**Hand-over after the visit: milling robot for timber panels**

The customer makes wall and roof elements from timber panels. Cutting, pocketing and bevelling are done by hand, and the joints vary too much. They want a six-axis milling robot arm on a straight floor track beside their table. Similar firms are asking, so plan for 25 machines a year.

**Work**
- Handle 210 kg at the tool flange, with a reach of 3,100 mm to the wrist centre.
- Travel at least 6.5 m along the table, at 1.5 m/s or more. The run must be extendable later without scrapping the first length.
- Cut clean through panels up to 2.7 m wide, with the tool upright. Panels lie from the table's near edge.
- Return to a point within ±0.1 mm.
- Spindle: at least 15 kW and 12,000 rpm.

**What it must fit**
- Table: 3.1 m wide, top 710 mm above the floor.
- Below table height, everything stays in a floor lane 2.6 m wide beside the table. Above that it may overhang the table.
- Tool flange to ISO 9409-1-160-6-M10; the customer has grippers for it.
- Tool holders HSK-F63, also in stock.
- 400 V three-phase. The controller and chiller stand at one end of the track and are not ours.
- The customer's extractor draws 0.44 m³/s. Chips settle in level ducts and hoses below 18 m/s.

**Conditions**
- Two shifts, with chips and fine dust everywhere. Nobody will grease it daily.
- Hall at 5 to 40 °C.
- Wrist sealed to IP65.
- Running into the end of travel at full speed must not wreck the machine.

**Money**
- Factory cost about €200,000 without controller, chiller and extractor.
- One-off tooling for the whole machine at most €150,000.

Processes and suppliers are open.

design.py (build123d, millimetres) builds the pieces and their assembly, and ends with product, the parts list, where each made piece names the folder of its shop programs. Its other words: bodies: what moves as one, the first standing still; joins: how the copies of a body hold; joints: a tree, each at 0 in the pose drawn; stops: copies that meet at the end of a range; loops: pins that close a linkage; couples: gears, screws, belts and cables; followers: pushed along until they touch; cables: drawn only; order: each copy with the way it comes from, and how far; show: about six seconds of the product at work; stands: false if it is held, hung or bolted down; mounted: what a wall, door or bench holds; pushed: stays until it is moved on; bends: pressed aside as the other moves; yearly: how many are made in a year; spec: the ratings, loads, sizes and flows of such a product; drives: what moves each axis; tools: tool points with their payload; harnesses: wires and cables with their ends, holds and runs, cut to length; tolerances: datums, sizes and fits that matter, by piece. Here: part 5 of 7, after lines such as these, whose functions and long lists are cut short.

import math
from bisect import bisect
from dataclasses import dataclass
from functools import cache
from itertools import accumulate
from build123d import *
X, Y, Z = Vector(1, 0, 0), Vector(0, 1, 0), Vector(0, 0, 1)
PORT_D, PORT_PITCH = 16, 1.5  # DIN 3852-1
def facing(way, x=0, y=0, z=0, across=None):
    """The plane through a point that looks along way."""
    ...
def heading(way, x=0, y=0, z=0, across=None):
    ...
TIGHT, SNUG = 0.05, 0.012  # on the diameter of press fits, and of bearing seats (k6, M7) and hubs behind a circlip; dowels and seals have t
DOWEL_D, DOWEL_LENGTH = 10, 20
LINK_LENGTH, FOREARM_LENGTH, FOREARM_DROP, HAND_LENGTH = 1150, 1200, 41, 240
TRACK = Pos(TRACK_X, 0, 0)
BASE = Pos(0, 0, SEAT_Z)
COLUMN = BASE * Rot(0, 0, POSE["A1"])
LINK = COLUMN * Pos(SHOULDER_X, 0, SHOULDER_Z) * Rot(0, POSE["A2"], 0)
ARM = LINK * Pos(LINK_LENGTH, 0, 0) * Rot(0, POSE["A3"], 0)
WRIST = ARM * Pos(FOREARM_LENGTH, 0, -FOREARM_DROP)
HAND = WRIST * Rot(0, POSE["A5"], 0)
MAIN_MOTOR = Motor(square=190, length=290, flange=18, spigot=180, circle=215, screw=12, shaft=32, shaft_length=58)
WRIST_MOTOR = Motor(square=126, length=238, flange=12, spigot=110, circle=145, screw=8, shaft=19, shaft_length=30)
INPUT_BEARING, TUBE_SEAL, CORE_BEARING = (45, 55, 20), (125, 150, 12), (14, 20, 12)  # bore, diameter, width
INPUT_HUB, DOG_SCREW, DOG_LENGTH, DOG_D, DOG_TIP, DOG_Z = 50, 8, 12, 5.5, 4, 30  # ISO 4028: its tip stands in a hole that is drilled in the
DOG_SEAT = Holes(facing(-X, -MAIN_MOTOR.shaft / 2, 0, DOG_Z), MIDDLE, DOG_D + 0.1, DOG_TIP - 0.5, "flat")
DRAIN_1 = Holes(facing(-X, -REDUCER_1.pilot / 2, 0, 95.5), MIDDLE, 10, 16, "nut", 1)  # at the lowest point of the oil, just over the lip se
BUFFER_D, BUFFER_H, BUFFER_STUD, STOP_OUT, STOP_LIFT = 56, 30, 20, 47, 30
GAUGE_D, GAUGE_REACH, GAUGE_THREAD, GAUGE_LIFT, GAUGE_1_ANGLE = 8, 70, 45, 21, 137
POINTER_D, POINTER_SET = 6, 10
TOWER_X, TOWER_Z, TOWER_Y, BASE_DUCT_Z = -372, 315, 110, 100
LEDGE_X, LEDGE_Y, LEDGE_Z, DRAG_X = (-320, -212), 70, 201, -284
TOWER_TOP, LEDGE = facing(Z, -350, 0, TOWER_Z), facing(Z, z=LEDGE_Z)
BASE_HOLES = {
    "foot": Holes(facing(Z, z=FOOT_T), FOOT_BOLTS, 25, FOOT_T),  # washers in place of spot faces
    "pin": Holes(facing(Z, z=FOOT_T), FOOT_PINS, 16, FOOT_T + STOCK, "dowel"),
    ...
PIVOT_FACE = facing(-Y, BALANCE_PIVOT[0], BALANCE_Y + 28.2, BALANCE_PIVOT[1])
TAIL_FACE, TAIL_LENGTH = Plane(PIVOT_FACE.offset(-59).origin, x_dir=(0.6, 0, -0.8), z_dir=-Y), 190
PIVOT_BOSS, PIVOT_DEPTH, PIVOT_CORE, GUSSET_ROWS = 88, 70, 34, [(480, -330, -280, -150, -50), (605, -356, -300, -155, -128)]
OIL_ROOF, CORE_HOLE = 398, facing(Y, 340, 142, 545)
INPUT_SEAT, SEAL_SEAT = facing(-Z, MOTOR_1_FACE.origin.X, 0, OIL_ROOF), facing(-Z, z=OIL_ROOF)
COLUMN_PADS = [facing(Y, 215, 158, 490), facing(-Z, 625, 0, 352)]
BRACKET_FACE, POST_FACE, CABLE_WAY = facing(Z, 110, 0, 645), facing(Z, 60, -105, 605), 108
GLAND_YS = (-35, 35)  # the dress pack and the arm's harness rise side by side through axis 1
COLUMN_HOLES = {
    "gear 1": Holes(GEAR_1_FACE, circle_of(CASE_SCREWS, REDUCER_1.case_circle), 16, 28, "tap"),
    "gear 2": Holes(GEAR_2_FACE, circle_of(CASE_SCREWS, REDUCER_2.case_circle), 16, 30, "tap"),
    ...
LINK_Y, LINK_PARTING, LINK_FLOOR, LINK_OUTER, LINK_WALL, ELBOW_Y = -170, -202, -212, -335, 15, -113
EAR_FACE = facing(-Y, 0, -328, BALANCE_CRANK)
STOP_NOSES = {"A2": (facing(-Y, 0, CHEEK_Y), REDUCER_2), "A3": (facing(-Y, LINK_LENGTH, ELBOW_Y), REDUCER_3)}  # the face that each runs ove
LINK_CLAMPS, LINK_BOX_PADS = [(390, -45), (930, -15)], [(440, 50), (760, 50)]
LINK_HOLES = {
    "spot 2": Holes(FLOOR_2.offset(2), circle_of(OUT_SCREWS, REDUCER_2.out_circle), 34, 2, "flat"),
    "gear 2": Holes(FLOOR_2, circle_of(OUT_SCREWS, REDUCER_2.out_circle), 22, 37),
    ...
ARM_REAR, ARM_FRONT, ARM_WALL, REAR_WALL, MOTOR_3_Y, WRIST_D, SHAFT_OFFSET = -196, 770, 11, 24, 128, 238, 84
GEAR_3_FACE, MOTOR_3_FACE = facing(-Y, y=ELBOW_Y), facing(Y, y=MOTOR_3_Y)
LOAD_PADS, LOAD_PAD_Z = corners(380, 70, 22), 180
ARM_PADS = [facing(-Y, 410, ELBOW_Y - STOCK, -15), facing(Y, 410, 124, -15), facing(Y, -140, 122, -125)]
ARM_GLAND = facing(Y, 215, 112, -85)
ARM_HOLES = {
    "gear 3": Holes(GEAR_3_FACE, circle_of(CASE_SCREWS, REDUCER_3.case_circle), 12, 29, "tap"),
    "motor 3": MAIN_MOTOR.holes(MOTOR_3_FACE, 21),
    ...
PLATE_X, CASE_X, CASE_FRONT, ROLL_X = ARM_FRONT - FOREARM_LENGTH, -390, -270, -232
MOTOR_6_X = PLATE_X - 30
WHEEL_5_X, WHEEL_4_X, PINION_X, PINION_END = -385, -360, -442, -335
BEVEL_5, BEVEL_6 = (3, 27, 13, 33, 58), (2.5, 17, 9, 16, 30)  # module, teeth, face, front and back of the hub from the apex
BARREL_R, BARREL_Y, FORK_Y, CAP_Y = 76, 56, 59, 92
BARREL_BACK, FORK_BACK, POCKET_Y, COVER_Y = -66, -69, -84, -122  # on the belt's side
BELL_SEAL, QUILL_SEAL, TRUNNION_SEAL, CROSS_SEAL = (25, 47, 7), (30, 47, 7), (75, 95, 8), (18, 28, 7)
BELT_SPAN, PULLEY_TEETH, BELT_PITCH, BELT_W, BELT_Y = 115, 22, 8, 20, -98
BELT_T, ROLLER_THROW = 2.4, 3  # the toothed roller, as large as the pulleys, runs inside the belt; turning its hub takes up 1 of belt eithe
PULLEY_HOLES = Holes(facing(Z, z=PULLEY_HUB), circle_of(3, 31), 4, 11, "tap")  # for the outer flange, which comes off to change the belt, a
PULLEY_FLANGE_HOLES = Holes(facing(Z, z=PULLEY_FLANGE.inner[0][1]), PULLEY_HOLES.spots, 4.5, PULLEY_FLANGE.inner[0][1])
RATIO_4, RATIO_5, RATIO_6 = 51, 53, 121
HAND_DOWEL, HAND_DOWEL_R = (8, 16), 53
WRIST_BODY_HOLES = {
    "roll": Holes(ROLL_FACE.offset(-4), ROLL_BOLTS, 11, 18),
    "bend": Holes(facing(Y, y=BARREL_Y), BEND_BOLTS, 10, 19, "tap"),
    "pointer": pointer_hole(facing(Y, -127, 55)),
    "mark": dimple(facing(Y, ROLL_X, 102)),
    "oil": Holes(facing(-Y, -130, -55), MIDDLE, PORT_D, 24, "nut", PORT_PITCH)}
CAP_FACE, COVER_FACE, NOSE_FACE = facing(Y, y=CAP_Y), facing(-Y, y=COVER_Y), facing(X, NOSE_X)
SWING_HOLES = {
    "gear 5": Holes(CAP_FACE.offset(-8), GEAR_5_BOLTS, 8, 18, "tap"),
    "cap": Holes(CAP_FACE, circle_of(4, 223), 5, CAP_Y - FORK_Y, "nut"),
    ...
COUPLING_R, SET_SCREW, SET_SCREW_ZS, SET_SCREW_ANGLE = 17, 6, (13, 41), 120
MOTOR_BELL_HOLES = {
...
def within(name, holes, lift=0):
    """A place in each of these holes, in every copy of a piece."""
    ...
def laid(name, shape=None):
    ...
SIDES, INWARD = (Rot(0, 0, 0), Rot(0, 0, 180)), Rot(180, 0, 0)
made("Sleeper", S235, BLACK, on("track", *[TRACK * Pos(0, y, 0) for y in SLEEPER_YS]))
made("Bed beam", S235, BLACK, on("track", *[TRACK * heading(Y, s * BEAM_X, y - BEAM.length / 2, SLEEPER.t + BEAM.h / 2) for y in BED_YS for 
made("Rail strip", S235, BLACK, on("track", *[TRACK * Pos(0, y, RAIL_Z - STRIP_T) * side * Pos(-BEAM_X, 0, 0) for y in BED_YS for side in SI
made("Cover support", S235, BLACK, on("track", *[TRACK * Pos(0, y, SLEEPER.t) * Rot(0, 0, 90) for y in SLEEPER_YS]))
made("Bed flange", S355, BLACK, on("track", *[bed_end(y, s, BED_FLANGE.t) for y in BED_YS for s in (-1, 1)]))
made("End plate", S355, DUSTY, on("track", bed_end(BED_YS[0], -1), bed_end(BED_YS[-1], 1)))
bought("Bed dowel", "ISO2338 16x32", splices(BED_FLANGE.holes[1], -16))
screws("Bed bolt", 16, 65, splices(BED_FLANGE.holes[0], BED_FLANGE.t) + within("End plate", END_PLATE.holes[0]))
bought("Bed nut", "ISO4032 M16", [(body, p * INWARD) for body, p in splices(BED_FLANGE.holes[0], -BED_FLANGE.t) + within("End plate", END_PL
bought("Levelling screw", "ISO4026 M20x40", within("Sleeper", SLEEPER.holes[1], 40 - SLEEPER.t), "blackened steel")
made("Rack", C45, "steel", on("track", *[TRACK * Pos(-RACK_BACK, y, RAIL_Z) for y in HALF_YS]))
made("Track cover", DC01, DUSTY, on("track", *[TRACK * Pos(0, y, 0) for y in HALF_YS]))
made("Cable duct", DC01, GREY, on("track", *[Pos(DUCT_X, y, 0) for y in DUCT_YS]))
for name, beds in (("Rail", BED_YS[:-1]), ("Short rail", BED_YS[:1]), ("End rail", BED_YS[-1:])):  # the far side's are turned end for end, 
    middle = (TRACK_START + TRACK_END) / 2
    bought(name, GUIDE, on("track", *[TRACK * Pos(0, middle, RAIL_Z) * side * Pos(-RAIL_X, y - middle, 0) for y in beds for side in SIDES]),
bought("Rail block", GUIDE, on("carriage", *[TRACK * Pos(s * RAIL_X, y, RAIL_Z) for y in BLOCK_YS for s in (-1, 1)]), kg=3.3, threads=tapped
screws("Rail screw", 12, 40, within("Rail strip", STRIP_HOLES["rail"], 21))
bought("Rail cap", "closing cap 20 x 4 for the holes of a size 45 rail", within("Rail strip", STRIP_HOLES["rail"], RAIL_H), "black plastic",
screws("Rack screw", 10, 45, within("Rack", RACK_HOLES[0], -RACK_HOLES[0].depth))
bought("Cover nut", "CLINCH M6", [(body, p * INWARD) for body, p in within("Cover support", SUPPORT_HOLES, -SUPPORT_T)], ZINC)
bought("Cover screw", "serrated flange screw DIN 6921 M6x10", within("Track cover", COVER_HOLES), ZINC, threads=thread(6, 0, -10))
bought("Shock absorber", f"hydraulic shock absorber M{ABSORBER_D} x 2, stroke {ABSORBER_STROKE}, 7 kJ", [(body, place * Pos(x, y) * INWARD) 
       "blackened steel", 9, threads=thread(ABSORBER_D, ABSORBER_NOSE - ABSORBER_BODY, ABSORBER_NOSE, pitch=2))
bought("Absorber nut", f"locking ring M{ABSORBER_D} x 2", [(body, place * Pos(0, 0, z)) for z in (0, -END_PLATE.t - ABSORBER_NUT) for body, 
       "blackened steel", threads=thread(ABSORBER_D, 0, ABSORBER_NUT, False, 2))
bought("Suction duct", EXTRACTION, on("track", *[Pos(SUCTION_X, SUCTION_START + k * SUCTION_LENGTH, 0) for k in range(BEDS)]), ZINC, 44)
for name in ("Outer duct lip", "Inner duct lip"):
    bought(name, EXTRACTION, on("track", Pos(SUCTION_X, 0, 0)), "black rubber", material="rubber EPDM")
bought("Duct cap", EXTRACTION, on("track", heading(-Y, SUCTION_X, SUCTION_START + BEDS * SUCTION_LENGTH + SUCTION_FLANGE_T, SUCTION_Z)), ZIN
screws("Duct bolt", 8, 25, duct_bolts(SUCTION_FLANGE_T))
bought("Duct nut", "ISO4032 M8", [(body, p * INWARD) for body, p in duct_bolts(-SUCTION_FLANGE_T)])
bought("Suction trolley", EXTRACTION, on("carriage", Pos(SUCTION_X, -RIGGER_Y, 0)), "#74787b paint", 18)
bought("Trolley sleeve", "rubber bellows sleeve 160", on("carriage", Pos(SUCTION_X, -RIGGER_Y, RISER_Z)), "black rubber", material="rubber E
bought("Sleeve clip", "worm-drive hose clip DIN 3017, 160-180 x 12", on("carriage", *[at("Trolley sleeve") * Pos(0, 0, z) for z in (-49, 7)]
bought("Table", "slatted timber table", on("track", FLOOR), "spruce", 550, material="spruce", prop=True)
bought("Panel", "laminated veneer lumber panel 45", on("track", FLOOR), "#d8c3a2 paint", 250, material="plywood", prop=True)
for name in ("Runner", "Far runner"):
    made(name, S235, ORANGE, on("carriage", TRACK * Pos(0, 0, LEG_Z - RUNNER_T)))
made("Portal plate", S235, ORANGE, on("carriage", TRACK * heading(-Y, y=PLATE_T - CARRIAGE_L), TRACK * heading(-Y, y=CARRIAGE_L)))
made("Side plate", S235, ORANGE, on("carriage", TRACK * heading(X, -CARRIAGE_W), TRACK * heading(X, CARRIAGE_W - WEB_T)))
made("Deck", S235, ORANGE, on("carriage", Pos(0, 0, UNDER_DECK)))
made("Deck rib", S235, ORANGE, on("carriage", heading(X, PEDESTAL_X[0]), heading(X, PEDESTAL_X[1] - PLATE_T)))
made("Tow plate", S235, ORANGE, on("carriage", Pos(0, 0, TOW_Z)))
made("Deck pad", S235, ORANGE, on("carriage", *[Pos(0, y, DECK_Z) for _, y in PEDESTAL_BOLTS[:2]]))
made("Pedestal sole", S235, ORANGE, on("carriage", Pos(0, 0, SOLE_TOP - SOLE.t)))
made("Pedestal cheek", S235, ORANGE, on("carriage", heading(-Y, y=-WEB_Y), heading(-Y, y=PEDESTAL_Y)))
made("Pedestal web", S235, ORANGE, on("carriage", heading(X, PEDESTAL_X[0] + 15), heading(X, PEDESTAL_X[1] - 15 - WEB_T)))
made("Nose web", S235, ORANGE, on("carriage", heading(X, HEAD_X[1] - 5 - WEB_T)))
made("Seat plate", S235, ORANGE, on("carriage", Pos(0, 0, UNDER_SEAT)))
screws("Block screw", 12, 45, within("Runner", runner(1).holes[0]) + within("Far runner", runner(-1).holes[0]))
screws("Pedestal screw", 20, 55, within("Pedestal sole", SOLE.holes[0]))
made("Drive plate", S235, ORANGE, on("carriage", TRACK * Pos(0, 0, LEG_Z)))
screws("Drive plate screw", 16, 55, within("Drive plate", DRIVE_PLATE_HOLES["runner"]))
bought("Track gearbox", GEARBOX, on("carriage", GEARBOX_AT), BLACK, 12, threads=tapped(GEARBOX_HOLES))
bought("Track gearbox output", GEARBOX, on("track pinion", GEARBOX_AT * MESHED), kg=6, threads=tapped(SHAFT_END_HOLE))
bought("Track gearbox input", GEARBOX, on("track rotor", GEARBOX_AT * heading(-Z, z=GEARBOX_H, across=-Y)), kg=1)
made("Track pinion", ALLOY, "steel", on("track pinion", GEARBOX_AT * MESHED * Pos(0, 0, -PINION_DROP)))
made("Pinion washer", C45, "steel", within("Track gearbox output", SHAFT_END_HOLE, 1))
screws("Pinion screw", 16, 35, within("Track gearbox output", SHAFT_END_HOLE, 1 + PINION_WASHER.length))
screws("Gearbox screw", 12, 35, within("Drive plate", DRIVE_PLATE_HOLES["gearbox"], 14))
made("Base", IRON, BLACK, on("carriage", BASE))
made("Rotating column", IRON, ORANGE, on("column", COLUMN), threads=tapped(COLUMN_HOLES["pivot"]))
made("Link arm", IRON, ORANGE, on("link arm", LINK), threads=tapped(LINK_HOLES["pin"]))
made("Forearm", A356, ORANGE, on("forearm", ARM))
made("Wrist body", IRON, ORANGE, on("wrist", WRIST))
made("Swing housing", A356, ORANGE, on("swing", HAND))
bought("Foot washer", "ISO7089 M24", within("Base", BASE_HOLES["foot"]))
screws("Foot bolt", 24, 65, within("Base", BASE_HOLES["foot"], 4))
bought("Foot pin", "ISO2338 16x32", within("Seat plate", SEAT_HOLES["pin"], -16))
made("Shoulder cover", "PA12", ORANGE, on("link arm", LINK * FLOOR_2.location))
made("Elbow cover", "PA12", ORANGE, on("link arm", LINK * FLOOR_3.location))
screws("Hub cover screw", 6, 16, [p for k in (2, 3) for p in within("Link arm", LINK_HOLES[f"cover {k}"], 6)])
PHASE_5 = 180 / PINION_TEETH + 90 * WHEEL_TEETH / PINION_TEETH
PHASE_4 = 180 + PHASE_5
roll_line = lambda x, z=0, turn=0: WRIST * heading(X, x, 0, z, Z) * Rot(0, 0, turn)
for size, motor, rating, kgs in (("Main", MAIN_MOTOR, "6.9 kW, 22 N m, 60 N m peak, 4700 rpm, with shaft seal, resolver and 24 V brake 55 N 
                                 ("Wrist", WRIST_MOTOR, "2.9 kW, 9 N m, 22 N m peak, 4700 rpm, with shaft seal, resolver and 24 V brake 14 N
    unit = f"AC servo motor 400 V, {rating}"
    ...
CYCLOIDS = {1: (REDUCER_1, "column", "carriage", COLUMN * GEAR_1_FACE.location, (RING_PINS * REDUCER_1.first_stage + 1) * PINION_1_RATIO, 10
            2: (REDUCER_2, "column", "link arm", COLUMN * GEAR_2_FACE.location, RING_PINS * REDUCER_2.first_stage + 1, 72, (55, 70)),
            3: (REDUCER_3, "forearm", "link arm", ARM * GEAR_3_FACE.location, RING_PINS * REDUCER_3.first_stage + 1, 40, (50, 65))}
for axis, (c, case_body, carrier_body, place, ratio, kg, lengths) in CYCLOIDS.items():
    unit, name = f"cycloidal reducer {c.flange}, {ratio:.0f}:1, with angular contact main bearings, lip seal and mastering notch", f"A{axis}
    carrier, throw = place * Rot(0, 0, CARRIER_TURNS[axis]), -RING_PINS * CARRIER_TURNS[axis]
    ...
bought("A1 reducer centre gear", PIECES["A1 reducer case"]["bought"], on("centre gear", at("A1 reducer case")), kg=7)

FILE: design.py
bought("Input gear screw", f"set screw with dog point, ISO 4028 M{DOG_SCREW} x {DOG_LENGTH}", [p for axis in CYCLOIDS for p in within(f"A{axis} reducer input gear", DOG_SEAT, DOG_LENGTH - DOG_SEAT.depth)],
       "blackened steel", threads=thread(DOG_SCREW, 0, DOG_TIP - DOG_LENGTH))
bought("Input seal", "radial shaft seal 30 x 42 x 7, FKM", on("forearm", ARM * GEAR_3_FACE.offset(-86).location), "black rubber", 0.02)
bought("Input bearing", "needle roller bearing NK 45/20, 45 x 55 x 20", on("column", COLUMN * INPUT_SEAT.offset(-INPUT_BEARING[2]).location), kg=0.09)
bought("Tube seal", "radial shaft seal 125 x 150 x 12 with dust lip, FKM", on("column", COLUMN * SEAL_SEAT.offset(-TUBE_SEAL[2] - 2).location), "black rubber", 0.1)
bought("Core plug", "rubber blanking plug 116", on("column", COLUMN * CORE_HOLE.location), "black rubber", material="rubber NBR")
DOWELLED = [("Base", BASE_HOLES["gear dowel"]), *[("Rotating column", COLUMN_HOLES[f"dowel {k}"]) for k in (1, 2)], *[("Link arm", LINK_HOLES[f"dowel {k}"]) for k in (2, 3)], ("Forearm", ARM_HOLES["dowel 3"]), ("Base", BASE_HOLES["cap dowel"])]
bought("Dowel", f"ISO2338 {DOWEL_D}x{DOWEL_LENGTH}", [p for name, holes in DOWELLED for p in within(name, holes, -DOWEL_LENGTH / 2)])
bought("Axis buffer", f"polyurethane buffer {BUFFER_D} x {BUFFER_H}, M16 stud",
       [p for name, holes in (("Rotating column", COLUMN_HOLES), ("Forearm", ARM_HOLES)) for k in (0, 1) for p in within(name, holes[f"buffer {k}"])], "black rubber", 0.15, threads=thread(16, 0, -BUFFER_STUD))
made("Crush buffer", SOFT_ALU, "aluminium", [p for holes in STOP_LUG_HOLES for p in within("A1 reducer case", holes, -BUFFER_STUD)], threads=threaded(CRUSH_BUFFER))
bought("Buffer pad", f"self-adhesive rubber disc 40 x {CRUSH_PAD}", [(body, place * Pos(0, 0, CRUSH_BUFFER.length)) for body, place in PLACES["Crush buffer"]], "black rubber", 0.005)
made("Stop rail", S355, BLACK, on("carriage", BASE * LEDGE.location))
screws("Stop rail screw", 16, 45, within("Stop rail", STOP_RAIL.holes[0], -STOP_RAIL_HEAD))
bought("Stop rail dowel", "ISO2338 20x40", within("Base", BASE_HOLES["rail dowel"], -20.5))
made("Stop plate", WEAR_STEEL, BLACK, on("carriage", BASE * Pos(0, 0, TOWER_Z)))
screws("Stop plate screw", 20, 50, within("Stop plate", STOP_PLATE.holes[0]))
bought("Gauge cartridge", f"mastering gauge cartridge M{GAUGE_D} x {GAUGE_REACH} with sprung pin and cap", within("Stop plate", STOP_PLATE.holes[2]) + [p for axis in STOP_NOSES for p in within("Link arm", LINK_HOLES[f"{axis} gauge thread"])],
       ZINC, threads=thread(GAUGE_D, 0, -16))
TRACK_REACH = LEG_Z - RAIL_Z - RACK_W
bought("Track gauge cartridge", f"mastering gauge cartridge M{GAUGE_D} x {TRACK_REACH:.0f} with sprung pin and cap", within("Runner", runner(1).holes[3]), ZINC, threads=thread(GAUGE_D, 0, -16))
made("Drag pin", ALLOY, "blackened steel", on("drag pin", at("Stop rail") * Pos(DRAG_X, 0, STOP_RAIL.t - DRAG_PIN.outer[0][1])))

# counterbalance
ROD_START = BALANCE_LENGTH - ROD_FLAT - PISTON_ROD.length + PISTON_ROD.outer[-1][1]
CAP_START = REAR_FLAT - END_CAP.outer[0][1]
made("Rear eye", S355, BLACK, on("cylinder", BALANCE * heading(Y, y=-REAR_EYE.length / 2, across=Z)), threads=tapped(*eye_holes(REAR_EYE, REAR_FLAT)))
made("End cap", ALLOY, BLACK, on("cylinder", BALANCE * Pos(0, 0, CAP_START)), threads=threaded(END_CAP) + tapped(END_CAP_HOLES))
made("Cylinder tube", S355, BLACK, on("cylinder", BALANCE * Pos(0, 0, TUBE_Z)))
made("Manifold", S355, BLACK, on("cylinder", BALANCE * Pos(0, 0, TUBE_Z + TUBE_LENGTH - TUBE_SEAT)))
made("Piston", "cast iron", "steel", on("piston", BALANCE * Pos(0, 0, ROD_START - 2)), threads=threaded(PISTON))
made("Piston rod", ALLOY, "chrome", on("piston", BALANCE * Pos(0, 0, ROD_START)), threads=threaded(PISTON_ROD))
made("Rod eye", S355, BLACK, on("piston", BALANCE * heading(Y, 0, -ROD_EYE.length / 2, BALANCE_LENGTH, -Z)), threads=tapped(*eye_holes(ROD_EYE, ROD_FLAT)))
made("Pivot pin", ALLOY, "steel", on("column", COLUMN * PIVOT_FACE.offset(-PIVOT_DEPTH - PIVOT_PIN.outer[0][1]).location), threads=threaded(PIVOT_PIN))
made("Crank pin", ALLOY, "steel", on("link arm", LINK * EAR_FACE.offset(-148).location), threads=threaded(CRANK_PIN))
bought("Eye bush", "plain bearing bush 40 x 44 x 40, steel-backed PTFE", [(body, place * Pos(0, 0, eye.length / 2)) for name, eye in (("Rear eye", REAR_EYE), ("Rod eye", ROD_EYE)) for body, place in PLACES[name]], "brass", 0.08)
made("Rod gland", IRON, "blackened steel", on("cylinder", at("Manifold") * Pos(0, 0, ROD_GLAND_Z - ROD_GLAND.outer[0][1])))
o_ring("Gland O-ring", "Rod gland", ROD_GLAND)
bought("Rod seal", "hydraulic rod seal 36 x 44 x 5.8, U-cup of fabric and NBR, 400 bar", on("cylinder", at("Rod gland") * Pos(0, 0, ROD_SEAL[0])), "black rubber", material="rubber NBR")
bought("Rod wiper", "metal-cased rod wiper 36 x 46 x 7 / 10, NBR", on("cylinder", at("Rod gland") * Pos(0, 0, ROD_GLAND.inner[0][1])), "black rubber", 0.015)
bought("Cylinder seal", "ORING 71x3", on("cylinder", at("Cylinder tube") * Pos(0, 0, CYLINDER_TUBE.grooves[0][0] + 2)), "black rubber", material="rubber NBR")
bought("Piston seal", "hydraulic piston seal 63 x 52 x 4.2, 400 bar: polyurethane slide ring on an NBR energiser", on("piston", at("Piston") * Pos(0, 0, SEAL_GROOVE[0])), "black rubber", material="rubber NBR")
bought("Guide band", "guide tape 5.6 x 1.5, PTFE and bronze, scarf-cut for a bore of 63", on("piston", *[at("Piston") * Pos(0, 0, z) for z, *_ in BAND_GROOVES]), "#6b5a40 plastic", material="PTFE", flexible=True)
bought("Vent filter", "sintered bronze vent filter 8 x 10", within("End cap", END_CAP_FILTER), "brass")
bought("Sealing washer", "bonded sealing washer 24.7 x 32 x 2, steel and NBR", on("piston", at("Piston") * Pos(0, 0, PISTON.length)), ZINC)
bought("Tie rod", f"ROD M12x{TIE_ROD_LENGTH}", within("Manifold", MANIFOLD_HOLES["tie"], 16), "blackened steel")
bought("Tie rod nut", "ISO4032 M12", within("Manifold", MANIFOLD_HOLES["tie"]), "blackened steel")
bought("Accumulator", "diaphragm accumulator 0.99 litre, 400 bar, precharged to 118 bar, M20 x 1.5, with sealing ring and gas valve", within("Manifold", MANIFOLD_HOLES["port"]), BLACK, 4.8, threads=thread(20, 0, -16, pitch=PORT_PITCH))
PORT_THREAD = thread(PORT_D, 0, -12, pitch=PORT_PITCH)
bought("Pressure gauge", "pressure gauge 400 bar, M16 x 1.5, with sealing ring", within("Manifold", MANIFOLD_HOLES["service"])[:1], "chrome", 0.15, threads=PORT_THREAD)
bought("Charging valve", "hydraulic filling and bleeding coupling M16 x 1.5, 630 bar, with sealing ring and cap", within("Manifold", MANIFOLD_HOLES["service"])[1:], ZINC, 0.08, threads=PORT_THREAD)

# wrist
cross_line = lambda y, x=0, frame=HAND: frame * heading(-Y, x, y)
made("Motor bell", ALU, ORANGE, on("forearm", WRIST * heading(X, MOTOR_6_X)))
made("Gear case", ALU, ORANGE, on("forearm", WRIST * heading(X, CASE_X)))
bought("Screw plug", "screw plug DIN 908 M16 x 1.5 with seal", within("Rotating column", COLUMN_HOLES["oil"]) + [p for k in (0, 1) for p in within("Manifold", MANIFOLD_HOLES[f"mouth {k}"])], ZINC, 0.03, threads=PORT_THREAD)
bought("Taper plug", "taper plug DIN 906 M16 x 1.5, coated with thread sealant",
       [p for name, holes in (("Rotating column", COLUMN_HOLES["fill"]), ("Rotating column", COLUMN_HOLES["level"]), ("Forearm", ARM_HOLES["oil"]), ("Gear case", GEAR_CASE_HOLES["oil"]), ("Wrist body", WRIST_BODY_HOLES["oil"])) for p in within(name, holes, -1)],
       ZINC, 0.012, threads=thread(PORT_D, 0, -10, pitch=PORT_PITCH))
bought("Drain plug", "taper plug DIN 906 M10 x 1, coated with thread sealant", within("A1 reducer case", DRAIN_1, -1), ZINC, 0.004, threads=thread(DRAIN_1.d, 0, -8, pitch=DRAIN_1.pitch))
bought("Key hole plug", PIECES["Drain plug"]["bought"], within("Motor bell", MOTOR_BELL_HOLES["key"], -1), ZINC, 0.004, threads=PIECES["Drain plug"]["threads"])
screws("Wrist screw", 8, 110, within("Gear case", GEAR_CASE_HOLES["head"], -GEAR_CASE_HOLES["head"].depth))
screws("Gear case screw", 8, 90, within("Motor bell", MOTOR_BELL_HOLES["tie"]))
DIAMOND = "diamond locating pin {} x {}, hardened and ground, shank r6, head g6"
bought("Gear case pin", "ISO2338 8x20", within("Motor bell", MOTOR_BELL_HOLES["pin"], -10)[:1])
bought("Case diamond pin", DIAMOND.format(8, DOWEL_LENGTH), within("Gear case", GEAR_CASE_HOLES["pin"], -DOWEL_LENGTH / 2)[1:])
SIDE_LINES = {"rotor 4": (SHAFT_OFFSET, PHASE_4), "rotor 5": (-SHAFT_OFFSET, -PHASE_5)}
side_lines = lambda *xs: [(body, roll_line(x, *line)) for x in xs for body, line in SIDE_LINES.items()]
made("Connecting shaft", S355, "steel", side_lines(SHAFT_X + STUB_REACH))
made("Shaft stub", S355, "steel", side_lines(SHAFT_X) + [(body, p * INWARD) for body, p in side_lines(SHAFT_X + SHAFT_LENGTH)])
made("A4 pinion shaft", GEAR_STEEL, "steel", side_lines(PINION_X)[:1])
made("A5 pinion shaft", GEAR_STEEL, "steel", side_lines(PINION_X)[1:])
bought("Shaft coupling", "keyed sleeve coupling 19 / 19, with set screws", side_lines(SHAFT_X - 28, PINION_X - 28), kg=0.25, threads=tapped(*coupling_holes(19)))
bought("Core coupling", "keyed sleeve coupling 19 / 14, with a set screw at each end", on("rotor 6", roll_line(CORE_X - 28, 0, 90)), kg=0.28, threads=tapped(*coupling_holes(14)))
bought("Set screw", f"ISO4026 M{SET_SCREW}x{SET_SCREW}", [p for name, bore in (("Shaft coupling", 19), ("Core coupling", 14)) for h in coupling_holes(bore) for p in within(name, h, SET_SCREW + 0.78 - h.depth)[:2]], "blackened steel")
bearings("Pinion bearing", "ball bearing 6904, 20 x 37 x 9", on("forearm", *[p for _, p in side_lines(CASE_X - 9, PINION_END)]), [*SIDE_LINES] * 2)
bought("Pinion seal", "radial shaft seal 19 x 32 x 7, FKM", on("forearm", *[p for _, p in side_lines(CASE_X - 19)]), "black rubber", 0.01)
made("A4 wheel", GEAR_STEEL, "steel", on("input 4", roll_line(WHEEL_4_X, 0, -90)))
made("A5 wheel", GEAR_STEEL, "steel", on("tube shaft", roll_line(WHEEL_5_X, 0, -90)))
made("Tube shaft", ALLOY, "steel", on("tube shaft", roll_line(WHEEL_5_X - TUBE_TAIL, 0, -90)))
made("Core shaft", ALLOY, "steel", on("rotor 6", roll_line(CORE_X, 0, 90)))
made("Gear spacer", C45, "steel", on("tube shaft", roll_line(ROLL_X + QUILL.length)))
made("Quill", C45, "steel", on("wrist", roll_line(ROLL_X)))
bearings("Quill bearing", "ball bearing 6906, 30 x 47 x 9", on("wrist", roll_line(ROLL_X + QUILL.inner[0][1] - 9), roll_line(ROLL_X + QUILL.length - 9)), ["tube shaft"] * 2)
shaft_seals("Quill seal", QUILL_SEAL, on("wrist", roll_line(ROLL_X + 0.5)))
o_ring("Quill O-ring", "Quill", QUILL)
shaft_seals("Bell seal", BELL_SEAL, on("forearm", roll_line(CASE_X) * INWARD))
bought("Core bearing", "drawn cup needle roller bearing HK 1412, 14 x 20 x 12", on("tube shaft", roll_line(-BEVEL_5[3] - CORE_BEARING[2])), kg=0.011)
WRIST_UNITS = {4: (roll_line(CASE_FRONT), "forearm", "wrist", RATIO_4), 5: (cross_line(CAP_Y - 8), "swing", "wrist", RATIO_5), 6: (HAND * NOSE_FACE.location, "swing", "flange", RATIO_6)}

for axis, (place, case_body, output_body, ratio) in WRIST_UNITS.items():
    unit, name, inner = f"cycloidal reducer 170, {ratio}:1, with crossed roller bearing and seal", f"A{axis} reducer", cross_line(CAP_Y - 8, 0, WRIST) if axis == 5 else place
    bought(f"{name} case", unit, on(case_body, place), ORANGE, 3.5)
    bought(f"{name} output", unit, on(output_body, inner), kg=3.5 if axis == 6 else 6.5, threads=tapped(WRIST_REDUCERS[axis]["output"][1]))
    bought(f"{name} input", unit, on(f"input {axis}", inner * Rot(0, 0, -90 * (axis == 4))), kg=0.4 if axis == 6 else 1.2)
    screws(f"A{axis} case screw", 8, 40 if axis == 6 else 30, within(f"{name} case", WRIST_REDUCERS[axis]["case"][1]))
bought("A5 reducer cover", PIECES["A5 reducer case"]["bought"], PLACES["A5 reducer case"], kg=0.7)
bought("A6 reducer cap", "sealing cap 22 x 7, NBR", on("flange", at("A6 reducer output") * Pos(0, 0, 42)), "black rubber", 0.005)  # closes the way by which an anvil backs the input shaft
screws("A4 output screw", 10, 35, [(body, p * INWARD) for body, p in within("Wrist body", WRIST_BODY_HOLES["roll"], -18)])
screws("A5 output screw", 10, 90, within("A5 reducer output", WRIST_REDUCERS[5]["output"][1]))
bought("Large bevel gear", "ground mitre gear, module 3, 27 teeth", on("tube shaft", WRIST * heading(-X, across=Y)) + on("input 5", WRIST * heading(Y)), kg=0.45)
bought("Small bevel gear", "ground mitre gear, module 2.5, 17 teeth", on("rotor 6", WRIST * heading(-X, across=-Y)) + on("cross shaft", WRIST * heading(-Y))
       + on("idler shaft", cross_line(0, BELT_SPAN)) + on("input 6", HAND * heading(X, BELT_SPAN)), kg=0.08)
BELT_LINES = {"cross shaft": (0, WRIST), "idler shaft": (BELT_SPAN, HAND)}
belt_lines = lambda *ys: [(body, cross_line(y, *line)) for y in ys for body, line in BELT_LINES.items()]
made("Trunnion", C45, "steel", on("swing", cross_line(SLEEVE_Y) * Rot(0, 0, 90)))
made("Idler sleeve", C45, "steel", on("swing", cross_line(SLEEVE_Y, BELT_SPAN)))
made("Cross shaft", ALLOY, "steel", belt_lines(-SHAFT_TIP))
screws("Trunnion screw", 6, 16, within("Trunnion", TRUNNION_HOLES))
bearings("Support bearing", "ball bearing 61815 2RS, 75 x 95 x 10", on("wrist", cross_line(BARREL_BACK + 20)), ["swing"])
shaft_seals("Trunnion seal", TRUNNION_SEAL, on("wrist", cross_line(BARREL_BACK + TRUNNION_SEAL[2] + 1)))
shaft_seals("Cross seal", CROSS_SEAL, on("swing", *[p for _, p in belt_lines(SLEEVE_Y - 40)]))
bearings("Cross bearing", "BEARING 6002", on("swing", *[p for _, p in belt_lines(SLEEVE_Y, SLEEVE_Y - 50)]), [*BELT_LINES] * 2)  # 2RS against the grease of the bevel gears, and C3 for their tight seats
bought("Pulley", f"toothed pulley 8M, {PULLEY_TEETH} teeth, 20 wide, with one flange, bored, keyed and tapped", belt_lines(BELT_Y + 7), "blackened steel", 0.35, threads=tapped(PULLEY_HOLES))
made("Pulley flange", C45, "blackened steel", [(body, place * PULLEY_HOLES.face.location) for body, place in PLACES["Pulley"]])
screws("Pulley screw", 4, 10, within("Pulley flange", PULLEY_FLANGE_HOLES))
bought("Belt", "toothed belt 408-8M-20", on("swing", cross_line(BELT_Y)), "black rubber", 0.05)
ROLLER = f"toothed tension roller 8M, {PULLEY_TEETH} teeth, {BELT_W + 1} wide, with ball bearing and eccentric hub"
bought("Roller hub", ROLLER, within("Swing housing", SWING_HOLES["roller"]))
bought("Tension roller", ROLLER, on("tension roller", at("Roller hub") * Pos(-ROLLER_THROW, 0)))
screws("Roller screw", 8, 40, within("Swing housing", SWING_HOLES["roller"], ROLLER_SEAT))
bought("Key 6x6x20", "parallel key DIN 6885 A 6 x 6 x 20", side_lines(SHAFT_X + 14, SHAFT_X + SHAFT_LENGTH - 14, PINION_X + 14))
keyed = lambda name, seat: [(body, place * Pos(0, 0, seat[1])) for body, place in PLACES[name]]
bought("Key 5x5x20", "parallel key DIN 6885 A 5 x 5 x 20", keyed("Core shaft", CORE_SHAFT.keys[0]) + keyed("Cross shaft", CROSS_SHAFT.keys[1]))
bought("Key 5x5x12", "parallel key DIN 6885 A 5 x 5 x 12", keyed("Core shaft", CORE_SHAFT.keys[1]) + keyed("Cross shaft", CROSS_SHAFT.keys[0]) + [(body, p * Pos((seat[0] - 14) / 2, 0)) for seat in TUBE_SHAFT.keys for body, p in keyed("Tube shaft", seat)])
bought("Shim", "shim ring DIN 988 14 x 20 x 1", keyed("Cross shaft", (14, CROSS_SHAFT.span(0)[1] - 1)) + keyed("Cross shaft", (14, CROSS_SHAFT.span(5)[0])))  # chosen to set the backlash
bought("Circlip", "circlip DIN 471 14 x 1", [p for name, shaft in (("Core shaft", CORE_SHAFT), ("Cross shaft", CROSS_SHAFT)) for z, *_ in shaft.grooves for p in keyed(name, (14, z))] + keyed("A6 reducer input", WRIST_REDUCERS[6]["input"][2]),
       "blackened steel", material="spring steel", flexible=True)
made("Cover gasket", "rubber NBR", "black rubber", on("swing", cross_line(COVER_Y)))
made("Side cover", ALU, ORANGE, on("swing", cross_line(COVER_Y - GASKET_T)))
made("Gear cap", ALU, ORANGE, on("swing", HAND * CAP_FACE.location))
screws("Side cover screw", 5, 16, within("Swing housing", SWING_HOLES["cover"], GASKET_T + SIDE_COVER_T))
screws("Gear cap screw", 5, 30, within("Gear cap", GEAR_CAP_HOLES))
made("Tool flange", ALLOY, "steel", on("flange", HAND * heading(X, HAND_LENGTH - TOOL_FLANGE.length)))
screws("A6 output screw", 10, 25, within("Tool flange", TOOL_FLANGE_HOLES["gear"]))  # they hold 2,400 N m on an oily face, before the dowels
bought("A6 output dowel", "ISO2338 {}x{}".format(*HAND_DOWEL), within("Tool flange", TOOL_FLANGE_HOLES["dowel"], -HAND_DOWEL[1] / 2))
bought("Pointer", f"ISO2338 {POINTER_D}x45", within("Gear case", GEAR_CASE_HOLES["pointer"], -POINTER_SET))
bought("Short pointer", f"ISO2338 {POINTER_D}x20", within("Wrist body", WRIST_BODY_HOLES["pointer"], -POINTER_SET) + within("Tool flange", TOOL_FLANGE_HOLES["pointer"], -POINTER_SET))

# spindle
SPINDLE_AT, SPINDLE = HAND * Pos(SPINDLE_X, 0, 0), "milling spindle motor 400 V, 20 kW, 14000 rpm, HSK-F63, with encoder and thermistor"
made("Spindle adapter", ALU, "aluminium", on("flange", HAND * heading(X, HAND_LENGTH - 5)))
made("Spindle plate", ALU, "aluminium", on("flange", HAND * heading(X, MOUNT_X)))
made("Lift plate", ALU, "aluminium", on("flange", HAND * heading(-Y, y=MOUNT.points[0][0])))
LIFT = f"guided pneumatic cylinder {LIFT_BORE} x {HOOD_DROP} with two guide rods and throttle elbows"
bought("Lift cylinder", LIFT, on("flange", HAND * Pos(*LIFT_AT)), "aluminium", 2.6)
bought("Lift yoke", LIFT, on("hood", at("Lift cylinder")), "chrome", 2.1, threads=tapped(YOKE_HOLES))
made("Hood roof", SHEET_ALU, "aluminium", on("hood", HAND * Pos(0, 0, HOOD_TOP)))
made("Hood shoe", SHEET_ALU, "aluminium", on("hood", HAND * Pos(0, sum(HOOD_YS) / 2)))
made("Hood cheek", SHEET_ALU, "aluminium", on("hood", HAND * heading(-Y, y=HOOD_YS[0]), HAND * heading(-Y, y=HOOD_YS[1] + HOOD_CHEEK.t)))
made("Hood baffle", SHEET_ALU, "aluminium", on("hood", HAND * heading(X, HOOD_FRONT - HOOD_T)))
made("Hood pipe", ALU, "aluminium", on("hood", at("Hood roof") * Pos(*HOOD_AT, HOOD_ROOF.t)))
bought("Hood brush", "strip brush 240 x 35, nylon in an aluminium holder", on("hood", at("Hood cheek") * Pos(0, 0, HOOD_CHEEK.t), at("Hood cheek", 2) * Pos(0, 0, -BRUSH_T)), "black plastic", 0.08)
bought("Flange diamond pin", DIAMOND.format(DOWEL_D, DOWEL_LENGTH), within("Tool flange", TOOL_FLANGE_HOLES["pin"], -DOWEL_LENGTH / 2) + within("Spindle adapter", ADAPTER_HOLES["dowel"], -DOWEL_LENGTH / 2))
bought("Flange pin", f"ISO2338 {DOWEL_D}x{DOWEL_LENGTH}", within("Spindle plate", MOUNT_HOLES["spindle dowel"], -DOWEL_LENGTH / 2))
bought("Spindle", SPINDLE, on("flange", SPINDLE_AT), "#8a8480 paint", 34, threads=tapped(SPINDLE_HOLES))
bought("Spindle stator", SPINDLE, on("flange", SPINDLE_AT), "copper", 16)
bought("Spindle rotor", SPINDLE, on("cutter", SPINDLE_AT), kg=13)
TOOL = "carbide-tipped router cutter 20 x 170, preset in its HSK-F63 collet chuck"
bought("Tool holder", TOOL, on("cutter", SPINDLE_AT), kg=1.3)
bought("Cutter", TOOL, on("cutter", SPINDLE_AT), "blackened steel", 0.34)
bought("Valve terminal", "valve terminal 24 V 5 W for tool release, air purge and the hood", on("flange", at("Spindle plate") * heading(-Z, y=200)), "aluminium", 1.2)
screws("Adapter screw", 10, 35, [(body, p * INWARD) for body, p in within("Spindle adapter", ADAPTER_HOLES["flange"], -20)])
screws("Spindle plate screw", 12, 35, within("Spindle plate", MOUNT_HOLES["adapter"]))
screws("Spindle screw", 12, 45, within("Spindle plate", MOUNT_HOLES["spindle"]))
screws("Valve screw", 6, 30, within("Spindle plate", MOUNT_HOLES["valves"], 20))
screws("Lift plate screw", 8, 30, within("Lift plate", LIFT_PLATE.holes[0]))
screws("Lift screw", 8, 55, within("Lift cylinder", LIFT_HOLES))
screws("Brush screw", 5, 10, within("Hood cheek", HOOD_CHEEK.holes[0], BRUSH_T)[:2] + [(body, p * INWARD) for body, p in within("Hood cheek", HOOD_CHEEK.holes[0], -HOOD_CHEEK.t - BRUSH_T)[2:]])
screws("Hood screw", 6, 16, within("Lift yoke", YOKE_HOLES, HOOD_ROOF.t))

# mast and dust pipes
RIGGER_TOP = RIGGER_Z + RIGGER_W / 2
made("Front outrigger", S235, GREY, on("carriage", heading(X, SUCTION_X + RISER.w / 2, -RIGGER_Y, RIGGER_Z, -Y)))
made("Rear outrigger", S235, GREY, on("carriage", heading(X, MAST_X - 50, RIGGER_Y, RIGGER_Z, Y)))
made("Strut", S235, GREY, on("carriage", Pos(STRUT_X, -PEDESTAL_Y - STRUT.h / 2, RIGGER_TOP - RIGGER_W) * Rot(0, 90 + STRUT_ANGLE, 0) * Rot(0, 0, 180)))
made("Riser", S235, GREY, on("carriage", Pos(SUCTION_X, -RIGGER_Y, RISER_Z)))
made("Riser ring", S235, GREY, on("carriage", *[at("Riser") * Pos(0, 0, z) for z in RISER_RING_ZS]))
made("Mast", S235, GREY, on("carriage", Pos(MAST_X, RIGGER_Y, RIGGER_TOP)))
made("Mast top", S235, GREY, on("carriage", Pos(MAST_X, RIGGER_Y, MAST_KNEE) * Rot(0, MAST_LEAN, 0)))
made("Boom", S235, GREY, on("carriage", heading(X, BOOM_X, BOOM_Y, BOOM_Z, -Z)))
made("Boom stay", S235, GREY, on("carriage", Pos(STAY_X, BOOM_Y, BOOM_Z + BOOM_W / 2) * Rot(0, -45, 0) * Rot(0, 0, 180)))
made("Mast brace", S235, GREY, on("carriage", Pos(MAST_X + MAST.w / 2 + 500, RIGGER_Y, RIGGER_TOP) * Rot(0, -45, 0) * Rot(0, 0, 180)))

made("Hose ring", S235, GREY, on("carriage", *[Pos(MAST_X - (MAST.w + HOSE_RING.w) / 2, RIGGER_Y, z) for z in MAST_RINGS], *[heading(X, x, BOOM_Y - (BOOM.w + HOSE_RING.w) / 2, BOOM_Z) for x in BOOM_RINGS]))
screws("Outrigger screw", 16, 80, within("Front outrigger", FRONT_RIGGER.holes[0]) + within("Rear outrigger", REAR_RIGGER.holes[0]))
made("Crush sleeve", S355, GREY, [(body, place * Pos(0, 0, -RIGGER_W)) for body, place in PLACES["Outrigger screw"]])
screws("Strut screw", 12, 20, within("Strut", STRUT.holes[0], STRUT_WALL - STRUT_W))
made("Pipe carrier", S235, GREY, on("forearm", ARM * Pos(0, 0, LOAD_PAD_Z)))
made("Elbow lug", S235, GREY, on("forearm", ARM * heading(-Y, ELBOW_LUG_AT[0], GUIDE_Y[0] + ELBOW_LUG.t, ELBOW_LUG_AT[1])))
for name, x in zip(("Rear saddle", "Front saddle"), SADDLE_XS):
    made(name, S235, GREY, on("forearm", ARM * heading(X, x - CARRIER.t / 2, PIPE_START[1], CARRIER_TOP)))
made("Dust pipe", S235, GREY, on("forearm", ARM * Pos(*PIPE_START) * Rot(0, 90 + PIPE_TILT, 0)))
made("Guide strap", DC01, GREY, on("forearm", ARM * Pos(STRAP_X, 0, CARRIER_TOP) * Rot(0, 0, 90)))
made("Guide cover", DC01, GREY, on("forearm", ARM * heading(-Y, STRAP_X, GUIDE_Y[0] - SHEET_T, CARRIER_TOP)))
bought("Conduit guide", "conduit guide box 630 with return spring", on("forearm", ARM * Pos(0, 0, CARRIER_TOP)), "black plastic", 3.5, threads=tapped(GUIDE_HOLES))
screws("Guide screw", 8, 20, within("Pipe carrier", CARRIER.holes[2]))
screws("Carrier screw", 10, 25, within("Pipe carrier", CARRIER.holes[0]))
HOSE_ENDS = [("Riser", Pos(0, 0, RISER.length)), ("Dust pipe", Rot(0, 180, 0)), ("Dust pipe", Pos(0, 0, PIPE.length)), ("Hood pipe", Pos(0, 0, HOOD_PIPE.length) * Rot(0, 0, 180))]
bought("Hose band", f"stepped two-bolt hose band {PIPE.w} / {HOSE_D}", [(body, place * end) for name, end in HOSE_ENDS for body, place in PLACES[name]], ZINC, 0.5, threads=tapped(BAND_HOLES["thread"]))
screws("Band screw", 6, 30, within("Hose band", BAND_HOLES["head"]))

# boxes; the valves and terminals in the two on the link arm are left out
made("Box plate", S235, GREY, on("link arm", LINK * heading(-Y, y=BOX_PLATE_Y)))
made("Box foot", S235, GREY, on("link arm", *[LINK * heading(-Y, x, LINK_Y + BOX_FOOT.t) for x, _ in LINK_BOX_PADS]))
made("Box spacer", S235, GREY, on("link arm", *[LINK * heading(-Y, x, LINK_Y, SPACER_Z) for x, _ in LINK_BOX_PADS]))
made("Cable bracket", S235, BLACK, on("column", COLUMN * Pos(0, 0, BRACKET_FACE.origin.Z)))
made("Whip bracket", S355, BLACK, on("column", COLUMN * heading(-Y, y=TAIL_FACE.origin.Y)))
made("Whip pad", S355, BLACK, on("column", COLUMN * Pos(*WHIP_AT, WHIP_PAD_Z)))
screws("Whip screw", 12, 40, within("Whip bracket", WHIP_BRACKET.holes[0]))
screws("Box foot screw", 12, 30, [(body, p * INWARD) for body, p in within("Box foot", BOX_FOOT.holes[0], -BOX_FOOT.t)])
screws("Bracket screw", 12, 25, within("Cable bracket", CABLE_BRACKET.holes[0]))
BOXES = {"Plug box": (PLUG_BOX, PLUG_BOX_HOLES, "carriage", PLUG_BOX_AT, BLACK),
         "Valve box": (VALVE_BOX, VALVE_BOX_HOLES, "link arm", at("Box plate") * Pos(*VALVE_BOX_AT, BOX_PLATE.t), GREY),
         "Terminal box": (TERMINAL_BOX, TERMINAL_BOX_HOLES, "link arm", at("Box plate") * Pos(*TERMINAL_BOX_AT, BOX_PLATE.t), DUSTY)}
for name, (tray, _, body, place, finish) in BOXES.items():
    made(name, DC01, finish, on(body, place))
    made(f"{name} lid", DC01, finish, on(body, place * tray.lid_place))
bought("Lid nut", "CLINCH M4", [(body, p * INWARD) for name, (tray, *_) in BOXES.items() for holes in box_holes(tray, {}) for body, p in within(name, holes, -BOX_T)], ZINC)
bought("Lid gasket", "self-adhesive EPDM foam frame 8 x 3", PLACES["Plug box lid"], "black rubber", material="foam")
screws("Lid screw", 4, 8, [p for name, (tray, *_) in BOXES.items() for holes in lid_holes(tray) for p in within(f"{name} lid", holes)])
bought("Cabinet", "terminal cabinet 510 x 430 x 540, wired to its sockets", on("carriage", Pos(*CABINET_AT, DECK_Z)), "#868e95 paint", 24)
bought("Cabinet lid", PIECES["Cabinet"]["bought"], PLACES["Cabinet"], GREY, 3)
bought("Lubricator", "central lubrication unit 24 V 40 W, 6 litre, with three pump elements", on("carriage", heading(-Y, PUMP_AT[0], -PEDESTAL_Y, PUMP_AT[1])), DUSTY, 9)
bought("Lubricator window", PIECES["Lubricator"]["bought"], PLACES["Lubricator"], "#2b2f30 plastic", 0.3)
bought("Air unit", "air service unit with pressure switch 24 V 1 W", on("carriage", heading(-Y, VALVES_AT[0], -PEDESTAL_Y, VALVES_AT[1])), GREY, 2)
screws("Box screw", 8, 12, within("Plug box", PLUG_BOX_HOLES["tower"]) + within("Deck", DECK.holes[1], 3) + within("Pedestal cheek", CHEEK.holes[1], 3)[:4])
screws("Plate screw", 6, 8, within("Valve box", VALVE_BOX_HOLES["floor"]) + within("Terminal box", TERMINAL_BOX_HOLES["floor"]) + within("Guide strap", STRAP_HOLES))
made("Resolver board", "FR4", "green", on("carriage", PLUG_BOX_AT * Pos(*BOARD_AT, BOARD_LIFT)))
made("Screen rail", DC01, ZINC, on("carriage", PLUG_BOX_AT * Pos(0, SCREEN_Y, BOARD_LIFT)))
bought("Screen clamp", "screen clamp for cables of 3 to 6, M4 stud", within("Screen rail", SCREEN_HOLES), ZINC, threads=thread(4, 0, -5))
bought("Board standoff", f"STANDOFF M3x{BOARD_LIFT}", [p for use in ("board", "screens") for p in within("Plug box", PLUG_BOX_HOLES[use], -BOX_T)])
screws("Board screw", 3, 8, within("Plug box", PLUG_BOX_HOLES["board"], BOARD_LIFT + BOARD_T - BOX_T) + within("Screen rail", SCREEN_FEET))

# what holds the cables
def clamp_on(body, frame, pad, run):
    return body, frame * facing(pad.z_dir, *pad.origin, across=Vector(run).normalized()).location


def through_wall(name, what, finish, d, *rows):
    """Each row: the body, the place on the wall's outer face, the wall's thickness."""
    bought(name, what, [(body, place) for body, place, _ in rows], finish, threads=thread(d, 0, -14, pitch=1.5))
    bought(f"{name} nut", f"lock nut M{d} x 1.5", [(body, place * Pos(0, 0, -t)) for body, place, t in rows], finish, threads=thread(d, 0, -6, False, 1.5))


made("Chain foot", S235, GREY, on("track", Pos(DUCT_X, CHAIN_END_Y, SHEET_T)))
made("Duct rib", S235, GREY, on("track", *[heading(-Y, DUCT_X + DUCT_PATH[2][0] + SHEET_T, y + k * (DUCT_LENGTH - 100) / 3, SHEET_T) for y in DUCT_YS for k in (-1.5, -0.5, 0.5, 1.5)]))
CHAIN, CHAIN_AT = f"energy chain 140 x {CHAIN_H}, R {CHAIN_R:.0f}", at("Chain foot") * Pos(0, CHAIN_BEND_Y - CHAIN_END_Y, WEB_T + CHAIN_H / 2 + CHAIN_R)
bought("Energy chain", CHAIN, on("track", CHAIN_AT), "black plastic", 15)
bought("Towed energy chain", CHAIN, on("carriage", CHAIN_AT), "black plastic", 7)
screws("Chain screw", 8, 16, within("Chain foot", CHAIN_FOOT.holes[1], CHAIN_TONGUE) + within("Tow plate", TOW_PLATE.holes[1], CHAIN_TONGUE))
CLAMPS = {
    "Conduit clamp": [clamp_on("column", COLUMN, COLUMN_PADS[0], (3, 0, -2)), clamp_on("column", COLUMN, COLUMN_PADS[1], -Y),
                      *[clamp_on("link arm", LINK, facing(-Y, x, LINK_OUTER, z), run) for (x, z), run in zip(LINK_CLAMPS, ((3, 0, 1), (3, 0, -1)))],
                      *[clamp_on("forearm", ARM, pad, (-4, 0, s)) for pad, s in zip(ARM_PADS[1:], (-2, 1))],
                      clamp_on("carriage", at("Seat plate"), facing(Z, *DRESS_CLAMP_AT, SEAT_T), X), ("column", WHIP_BRACKET.holes[1].places(at("Whip bracket"))[0] * Rot(0, 0, 150))],
    "Bell clamp": [*[("forearm", place) for place in CARRIER.holes[3].places(at("Pipe carrier"))], clamp_on("swing", HAND, facing(Y, y=CAP_Y + GEAR_CAP.length), Z)],
    "Axis clamp": [("carriage", WEB.holes[2].places(at("Pedestal web", 2))[0] * Rot(0, 0, 90))],
    "Guide ring": [clamp_on("column", COLUMN, POST_FACE, X)],
    "Tool clamp": [clamp_on("flange", at("Spindle plate"), MOUNT_HOLES["clamp"].face, (0, 1, 2))],
    "Chain clamp": [clamp_on("track", at("Chain foot"), facing(Z, z=WEB_T), -Y), clamp_on("carriage", at("Tow plate"), facing(Z, DUCT_X, TOW_Y, WEB_T), -Y)],
    "Feed clamp": [("carriage", place * INWARD * Rot(0, 0, 90)) for place in WEB.holes[0].places(at("Pedestal web"), -WEB_T)],
    "Elbow clamp": [clamp_on("forearm", at("Elbow lug"), ELBOW_LUG.holes[0].face, X)]}
for name, places in CLAMPS.items():
    kind, finish = ("bell-mouthed", "black plastic") if name in ("Bell clamp", "Tool clamp") else ("hinged conduit", "blackened steel")
    bought(name, f"{kind} {name.split()[1]} {CLAMP_BORES[name]} on a stand-off {CLAMP_HEIGHTS[name]:g}, M12", places, finish, threads=thread(12, 0, -12))
bought("Grommet", "split rubber grommet 50 for two cables", on("forearm", ARM * ARM_GLAND.location), "black rubber", material="rubber NBR")
RUNNERS = {"Runner": 1, "Far runner": -1}
turned = lambda places, turn: [(body, place * Rot(0, 0, turn)) for body, place in places]
bought("Hose clip", f"hinged hose clip {OIL_HOSE} on a stud M6", turned(within("Deck", DECK.holes[2]), 90) + within("Deck", DECK.holes[3]) + turned(within("Portal plate", PORTAL.holes[0])[:2], -90)
       + [p for name, side in RUNNERS.items() for p in turned(within(name, oil_holes(side)["clip"]), 90)], "black plastic", threads=thread(6, 0, -10))
bought("Oil distributor", f"progressive distributor, three outlets, with fittings for hose {OIL_HOSE}", on("carriage", *[TRACK * Pos(-side * OIL_X, DISTRIBUTOR_Y, LEG_Z) for side in RUNNERS.values()]), ZINC, 0.5)
screws("Distributor screw", 6, 45, within("Oil distributor", DISTRIBUTOR_HOLES))
bought("Oil elbow", f"swivel elbow M8 x 1 for hose {OIL_HOSE}", [p for name, side in RUNNERS.items() for p in turned(within(name, oil_holes(side)["elbow"]), 90 - 90 * side)], "brass", threads=thread(8, 0, -7, pitch=1))
bought("Oil brush", "oiling brush M12 with swivel elbow for hose 6", within("Drive plate", DRIVE_PLATE_HOLES["brush"]), "brass", threads=thread(12, 0, -20))
bought("Earth stud", "earthing stud M8 with toothed washer and nut", within("Base", BASE_HOLES["earth"]) + [(body, p * INWARD) for body, p in within("Pedestal web", WEB.holes[1], -WEB_T)[:1]] + within("End plate", END_PLATE.holes[1])[1:],
       "brass", threads=thread(8, 0, -12))
through_wall("Braid gland", "EMC cable gland M50, nickel-plated brass, with braid cone and multi-hole sealing insert", "chrome", GLAND, ("carriage", PLUG_BOX_AT * Pos(*DUCT_SPOT) * INWARD, BOX_T))
BRACKET_GLANDS = [("column", at("Cable bracket") * Pos(0, y) * INWARD, CABLE_BRACKET.t) for y in GLAND_YS]
BOX_GLANDS = [(*within(name, BOXES[name][1][f"gland {k}"])[0], BOX_T) for name in ("Valve box", "Terminal box") for k in (0, 1)]
through_wall("Gland", "cable gland M50 with multi-hole sealing insert", "black plastic", GLAND, BRACKET_GLANDS[1], *BOX_GLANDS[1:])
through_wall("Conduit gland", "conduit fitting M50 for corrugated conduit 36, with strain relief insert", "black plastic", GLAND, BRACKET_GLANDS[0], BOX_GLANDS[0])
through_wall("Motor socket", "heavy-duty modular panel socket, 36 poles, 690 V, 40 A power contacts, with screen clamp", "aluminium", GLAND, (*within("Plug box", PLUG_BOX_HOLES["motors"])[0], BOX_T))
through_wall("Data socket", "M23 panel socket, 6 poles", "chrome", DATA_THREAD, (*within("Plug box", PLUG_BOX_HOLES["data"])[0], BOX_T))
WHIP = "cable whip 750 with sprung ball foot and conduit ring"
bought("Whip foot", WHIP, within("Whip pad", WHIP_PAD.holes[0]), "blackened steel", 1.5, threads=thread(16, 0, -18))
bought("Whip", WHIP, on("whip", at("Whip foot") * Pos(0, 0, WHIP_FOOT) * Rot(0, WHIP_LEAN, 0)), "aluminium", 0.6)

if __name__ == "__main__":
    assembly = Compound(children=[
        *laid("Sleeper", make_plate(SLEEPER)),  # Sleeper
        *laid("Bed beam", make_bar(BEAM)),  # Bed beam
        *laid("Rail strip", make_rail_strip()),  # Rail strip
        *laid("Cover support", make_channel(SUPPORT_PATH, SUPPORT_T, SUPPORT_W, SUPPORT_HOLES)),  # Cover support
        *laid("Bed flange", make_plate(BED_FLANGE)),  # Bed flange
        *laid("End plate", make_plate(END_PLATE)),  # End plate
        *laid("Bed dowel", make_rod(16, 0, 32)),  # Bed dowel
        *laid("Bed bolt"),  # Bed bolt
        *laid("Bed nut", make_nut(16, 14.8)),  # Bed nut
        *laid("Levelling screw", make_levelling_screw()),  # Levelling screw
        *laid("Rack", make_rack()),  # Rack
        *laid("Track cover", make_channel(COVER_PATH, SHEET_T, 2 * PIECE_HALF, COVER_HOLES)),  # Track cover
        *laid("Cable duct", make_channel(DUCT_PATH, SHEET_T, DUCT_LENGTH - 2 * JOINT_GAP, DUCT_HOLES)),  # Cable duct
        *laid("Rail", make_rail(*RAIL_SPANS["Rail"])),  # Rail
        *laid("Short rail", make_rail(*RAIL_SPANS["Short rail"])),  # Short rail
        *laid("End rail", make_rail(*RAIL_SPANS["End rail"])),  # End rail
        *laid("Rail block", make_rail_block()),  # Rail block
        *laid("Rail screw"),  # Rail screw
        *laid("Rail cap", make_rod(20 + TIGHT, -4, 0)),  # Rail cap
        *laid("Rack screw"),  # Rack screw
        *laid("Cover nut", make_clinch_nut(6)),  # Cover nut
        *laid("Cover screw", make_flange_screw()),  # Cover screw
        *laid("Shock absorber", make_absorber()),  # Shock absorber
        *laid("Absorber nut", make_absorber_nut()),  # Absorber nut
        *laid("Suction duct", make_suction_duct()),  # Suction duct
        *laid("Outer duct lip", make_duct_lip(-1)),  # Outer duct lip
        *laid("Inner duct lip", make_duct_lip(1)),  # Inner duct lip
        *laid("Duct cap", make_duct_cap()),  # Duct cap
        *laid("Duct bolt"),  # Duct bolt
        *laid("Duct nut", make_nut(8, 6.8)),  # Duct nut
        *laid("Suction trolley", make_suction_trolley()),  # Suction trolley
        *laid("Trolley sleeve", make_trolley_sleeve()),  # Trolley sleeve
        *laid("Sleeve clip", make_sleeve_clip()),  # Sleeve clip
        *laid("Table", make_table()),  # Table
        *laid("Panel", make_panel()),  # Panel
        *laid("Runner", make_runner(1)),  # Runner
        *laid("Far runner", make_runner(-1)),  # Far runner
        *laid("Portal plate", make_plate(PORTAL)),  # Portal plate
        *laid("Side plate", make_plate(SIDE_PLATE)),  # Side plate
        *laid("Deck", make_plate(DECK)),  # Deck
        *laid("Deck rib", make_plate(DECK_RIB)),  # Deck rib
        *laid("Tow plate", make_plate(TOW_PLATE)),  # Tow plate
        *laid("Deck pad", make_deck_pad()),  # Deck pad
        *laid("Pedestal sole", make_pedestal_sole()),  # Pedestal sole
        *laid("Pedestal cheek", make_plate(CHEEK)),  # Pedestal cheek
        *laid("Pedestal web", make_plate(WEB)),  # Pedestal web
        *laid("Nose web", make_plate(NOSE_WEB)),  # Nose web
        *laid("Seat plate", make_seat_plate()),  # Seat plate
        *laid("Block screw"),  # Block screw
        *laid("Pedestal screw"),  # Pedestal screw
        *laid("Drive plate", make_plate(DRIVE_PLATE, *DRIVE_PLATE_HOLES.values())),  # Drive plate
        *laid("Drive plate screw"),  # Drive plate screw
        *laid("Track gearbox", make_gearbox_case()),  # Track gearbox
        *laid("Track gearbox output", make_gearbox_output()),  # Track gearbox output
        *laid("Track gearbox input", make_input_gear(32.3, GEARBOX_H - 100, 0)),  # Track gearbox input
        *laid("Track pinion", make_wheel(DRIVE_PINION, RACK_MODULE, DRIVE_TEETH)),  # Track pinion
        *laid("Pinion washer", make_turned(PINION_WASHER)),  # Pinion washer
        *laid("Pinion screw"),  # Pinion screw
        *laid("Gearbox screw"),  # Gearbox screw
        *laid("Base", make_base()),  # Base
        *laid("Rotating column", make_rotating_column()),  # Rotating column
        *laid("Link arm", make_link_arm()),  # Link arm
        *laid("Forearm", make_forearm()),  # Forearm
        *laid("Wrist body", make_wrist_body()),  # Wrist body
        *laid("Swing housing", make_swing_housing()),  # Swing housing
        *laid("Foot washer", make_ring(25, 44, 0, 4)),  # Foot washer
        *laid("Foot bolt"),  # Foot bolt
        *laid("Foot pin", make_rod(16, 0, 32)),  # Foot pin
        *laid("Shoulder cover", make_hub_cover(0)),  # Shoulder cover
        *laid("Elbow cover", make_hub_cover(1)),  # Elbow cover
        *laid("Hub cover screw"),  # Hub cover screw
        *laid("Main motor", make_motor_housing(MAIN_MOTOR)),  # Main motor
        *laid("Main motor stator", make_motor_stator(MAIN_MOTOR)),  # Main motor stator
        *laid("Main motor rotor", make_motor_rotor(MAIN_MOTOR)),  # Main motor rotor
        *laid("Main motor brake", make_motor_brake(MAIN_MOTOR)),  # Main motor brake
        *laid("Main motor resolver", make_motor_resolver(MAIN_MOTOR)),  # Main motor resolver
        *laid("Main motor screw"),  # Main motor screw
        *laid("Wrist motor", make_motor_housing(WRIST_MOTOR)),  # Wrist motor
        *laid("Wrist motor stator", make_motor_stator(WRIST_MOTOR)),  # Wrist motor stator
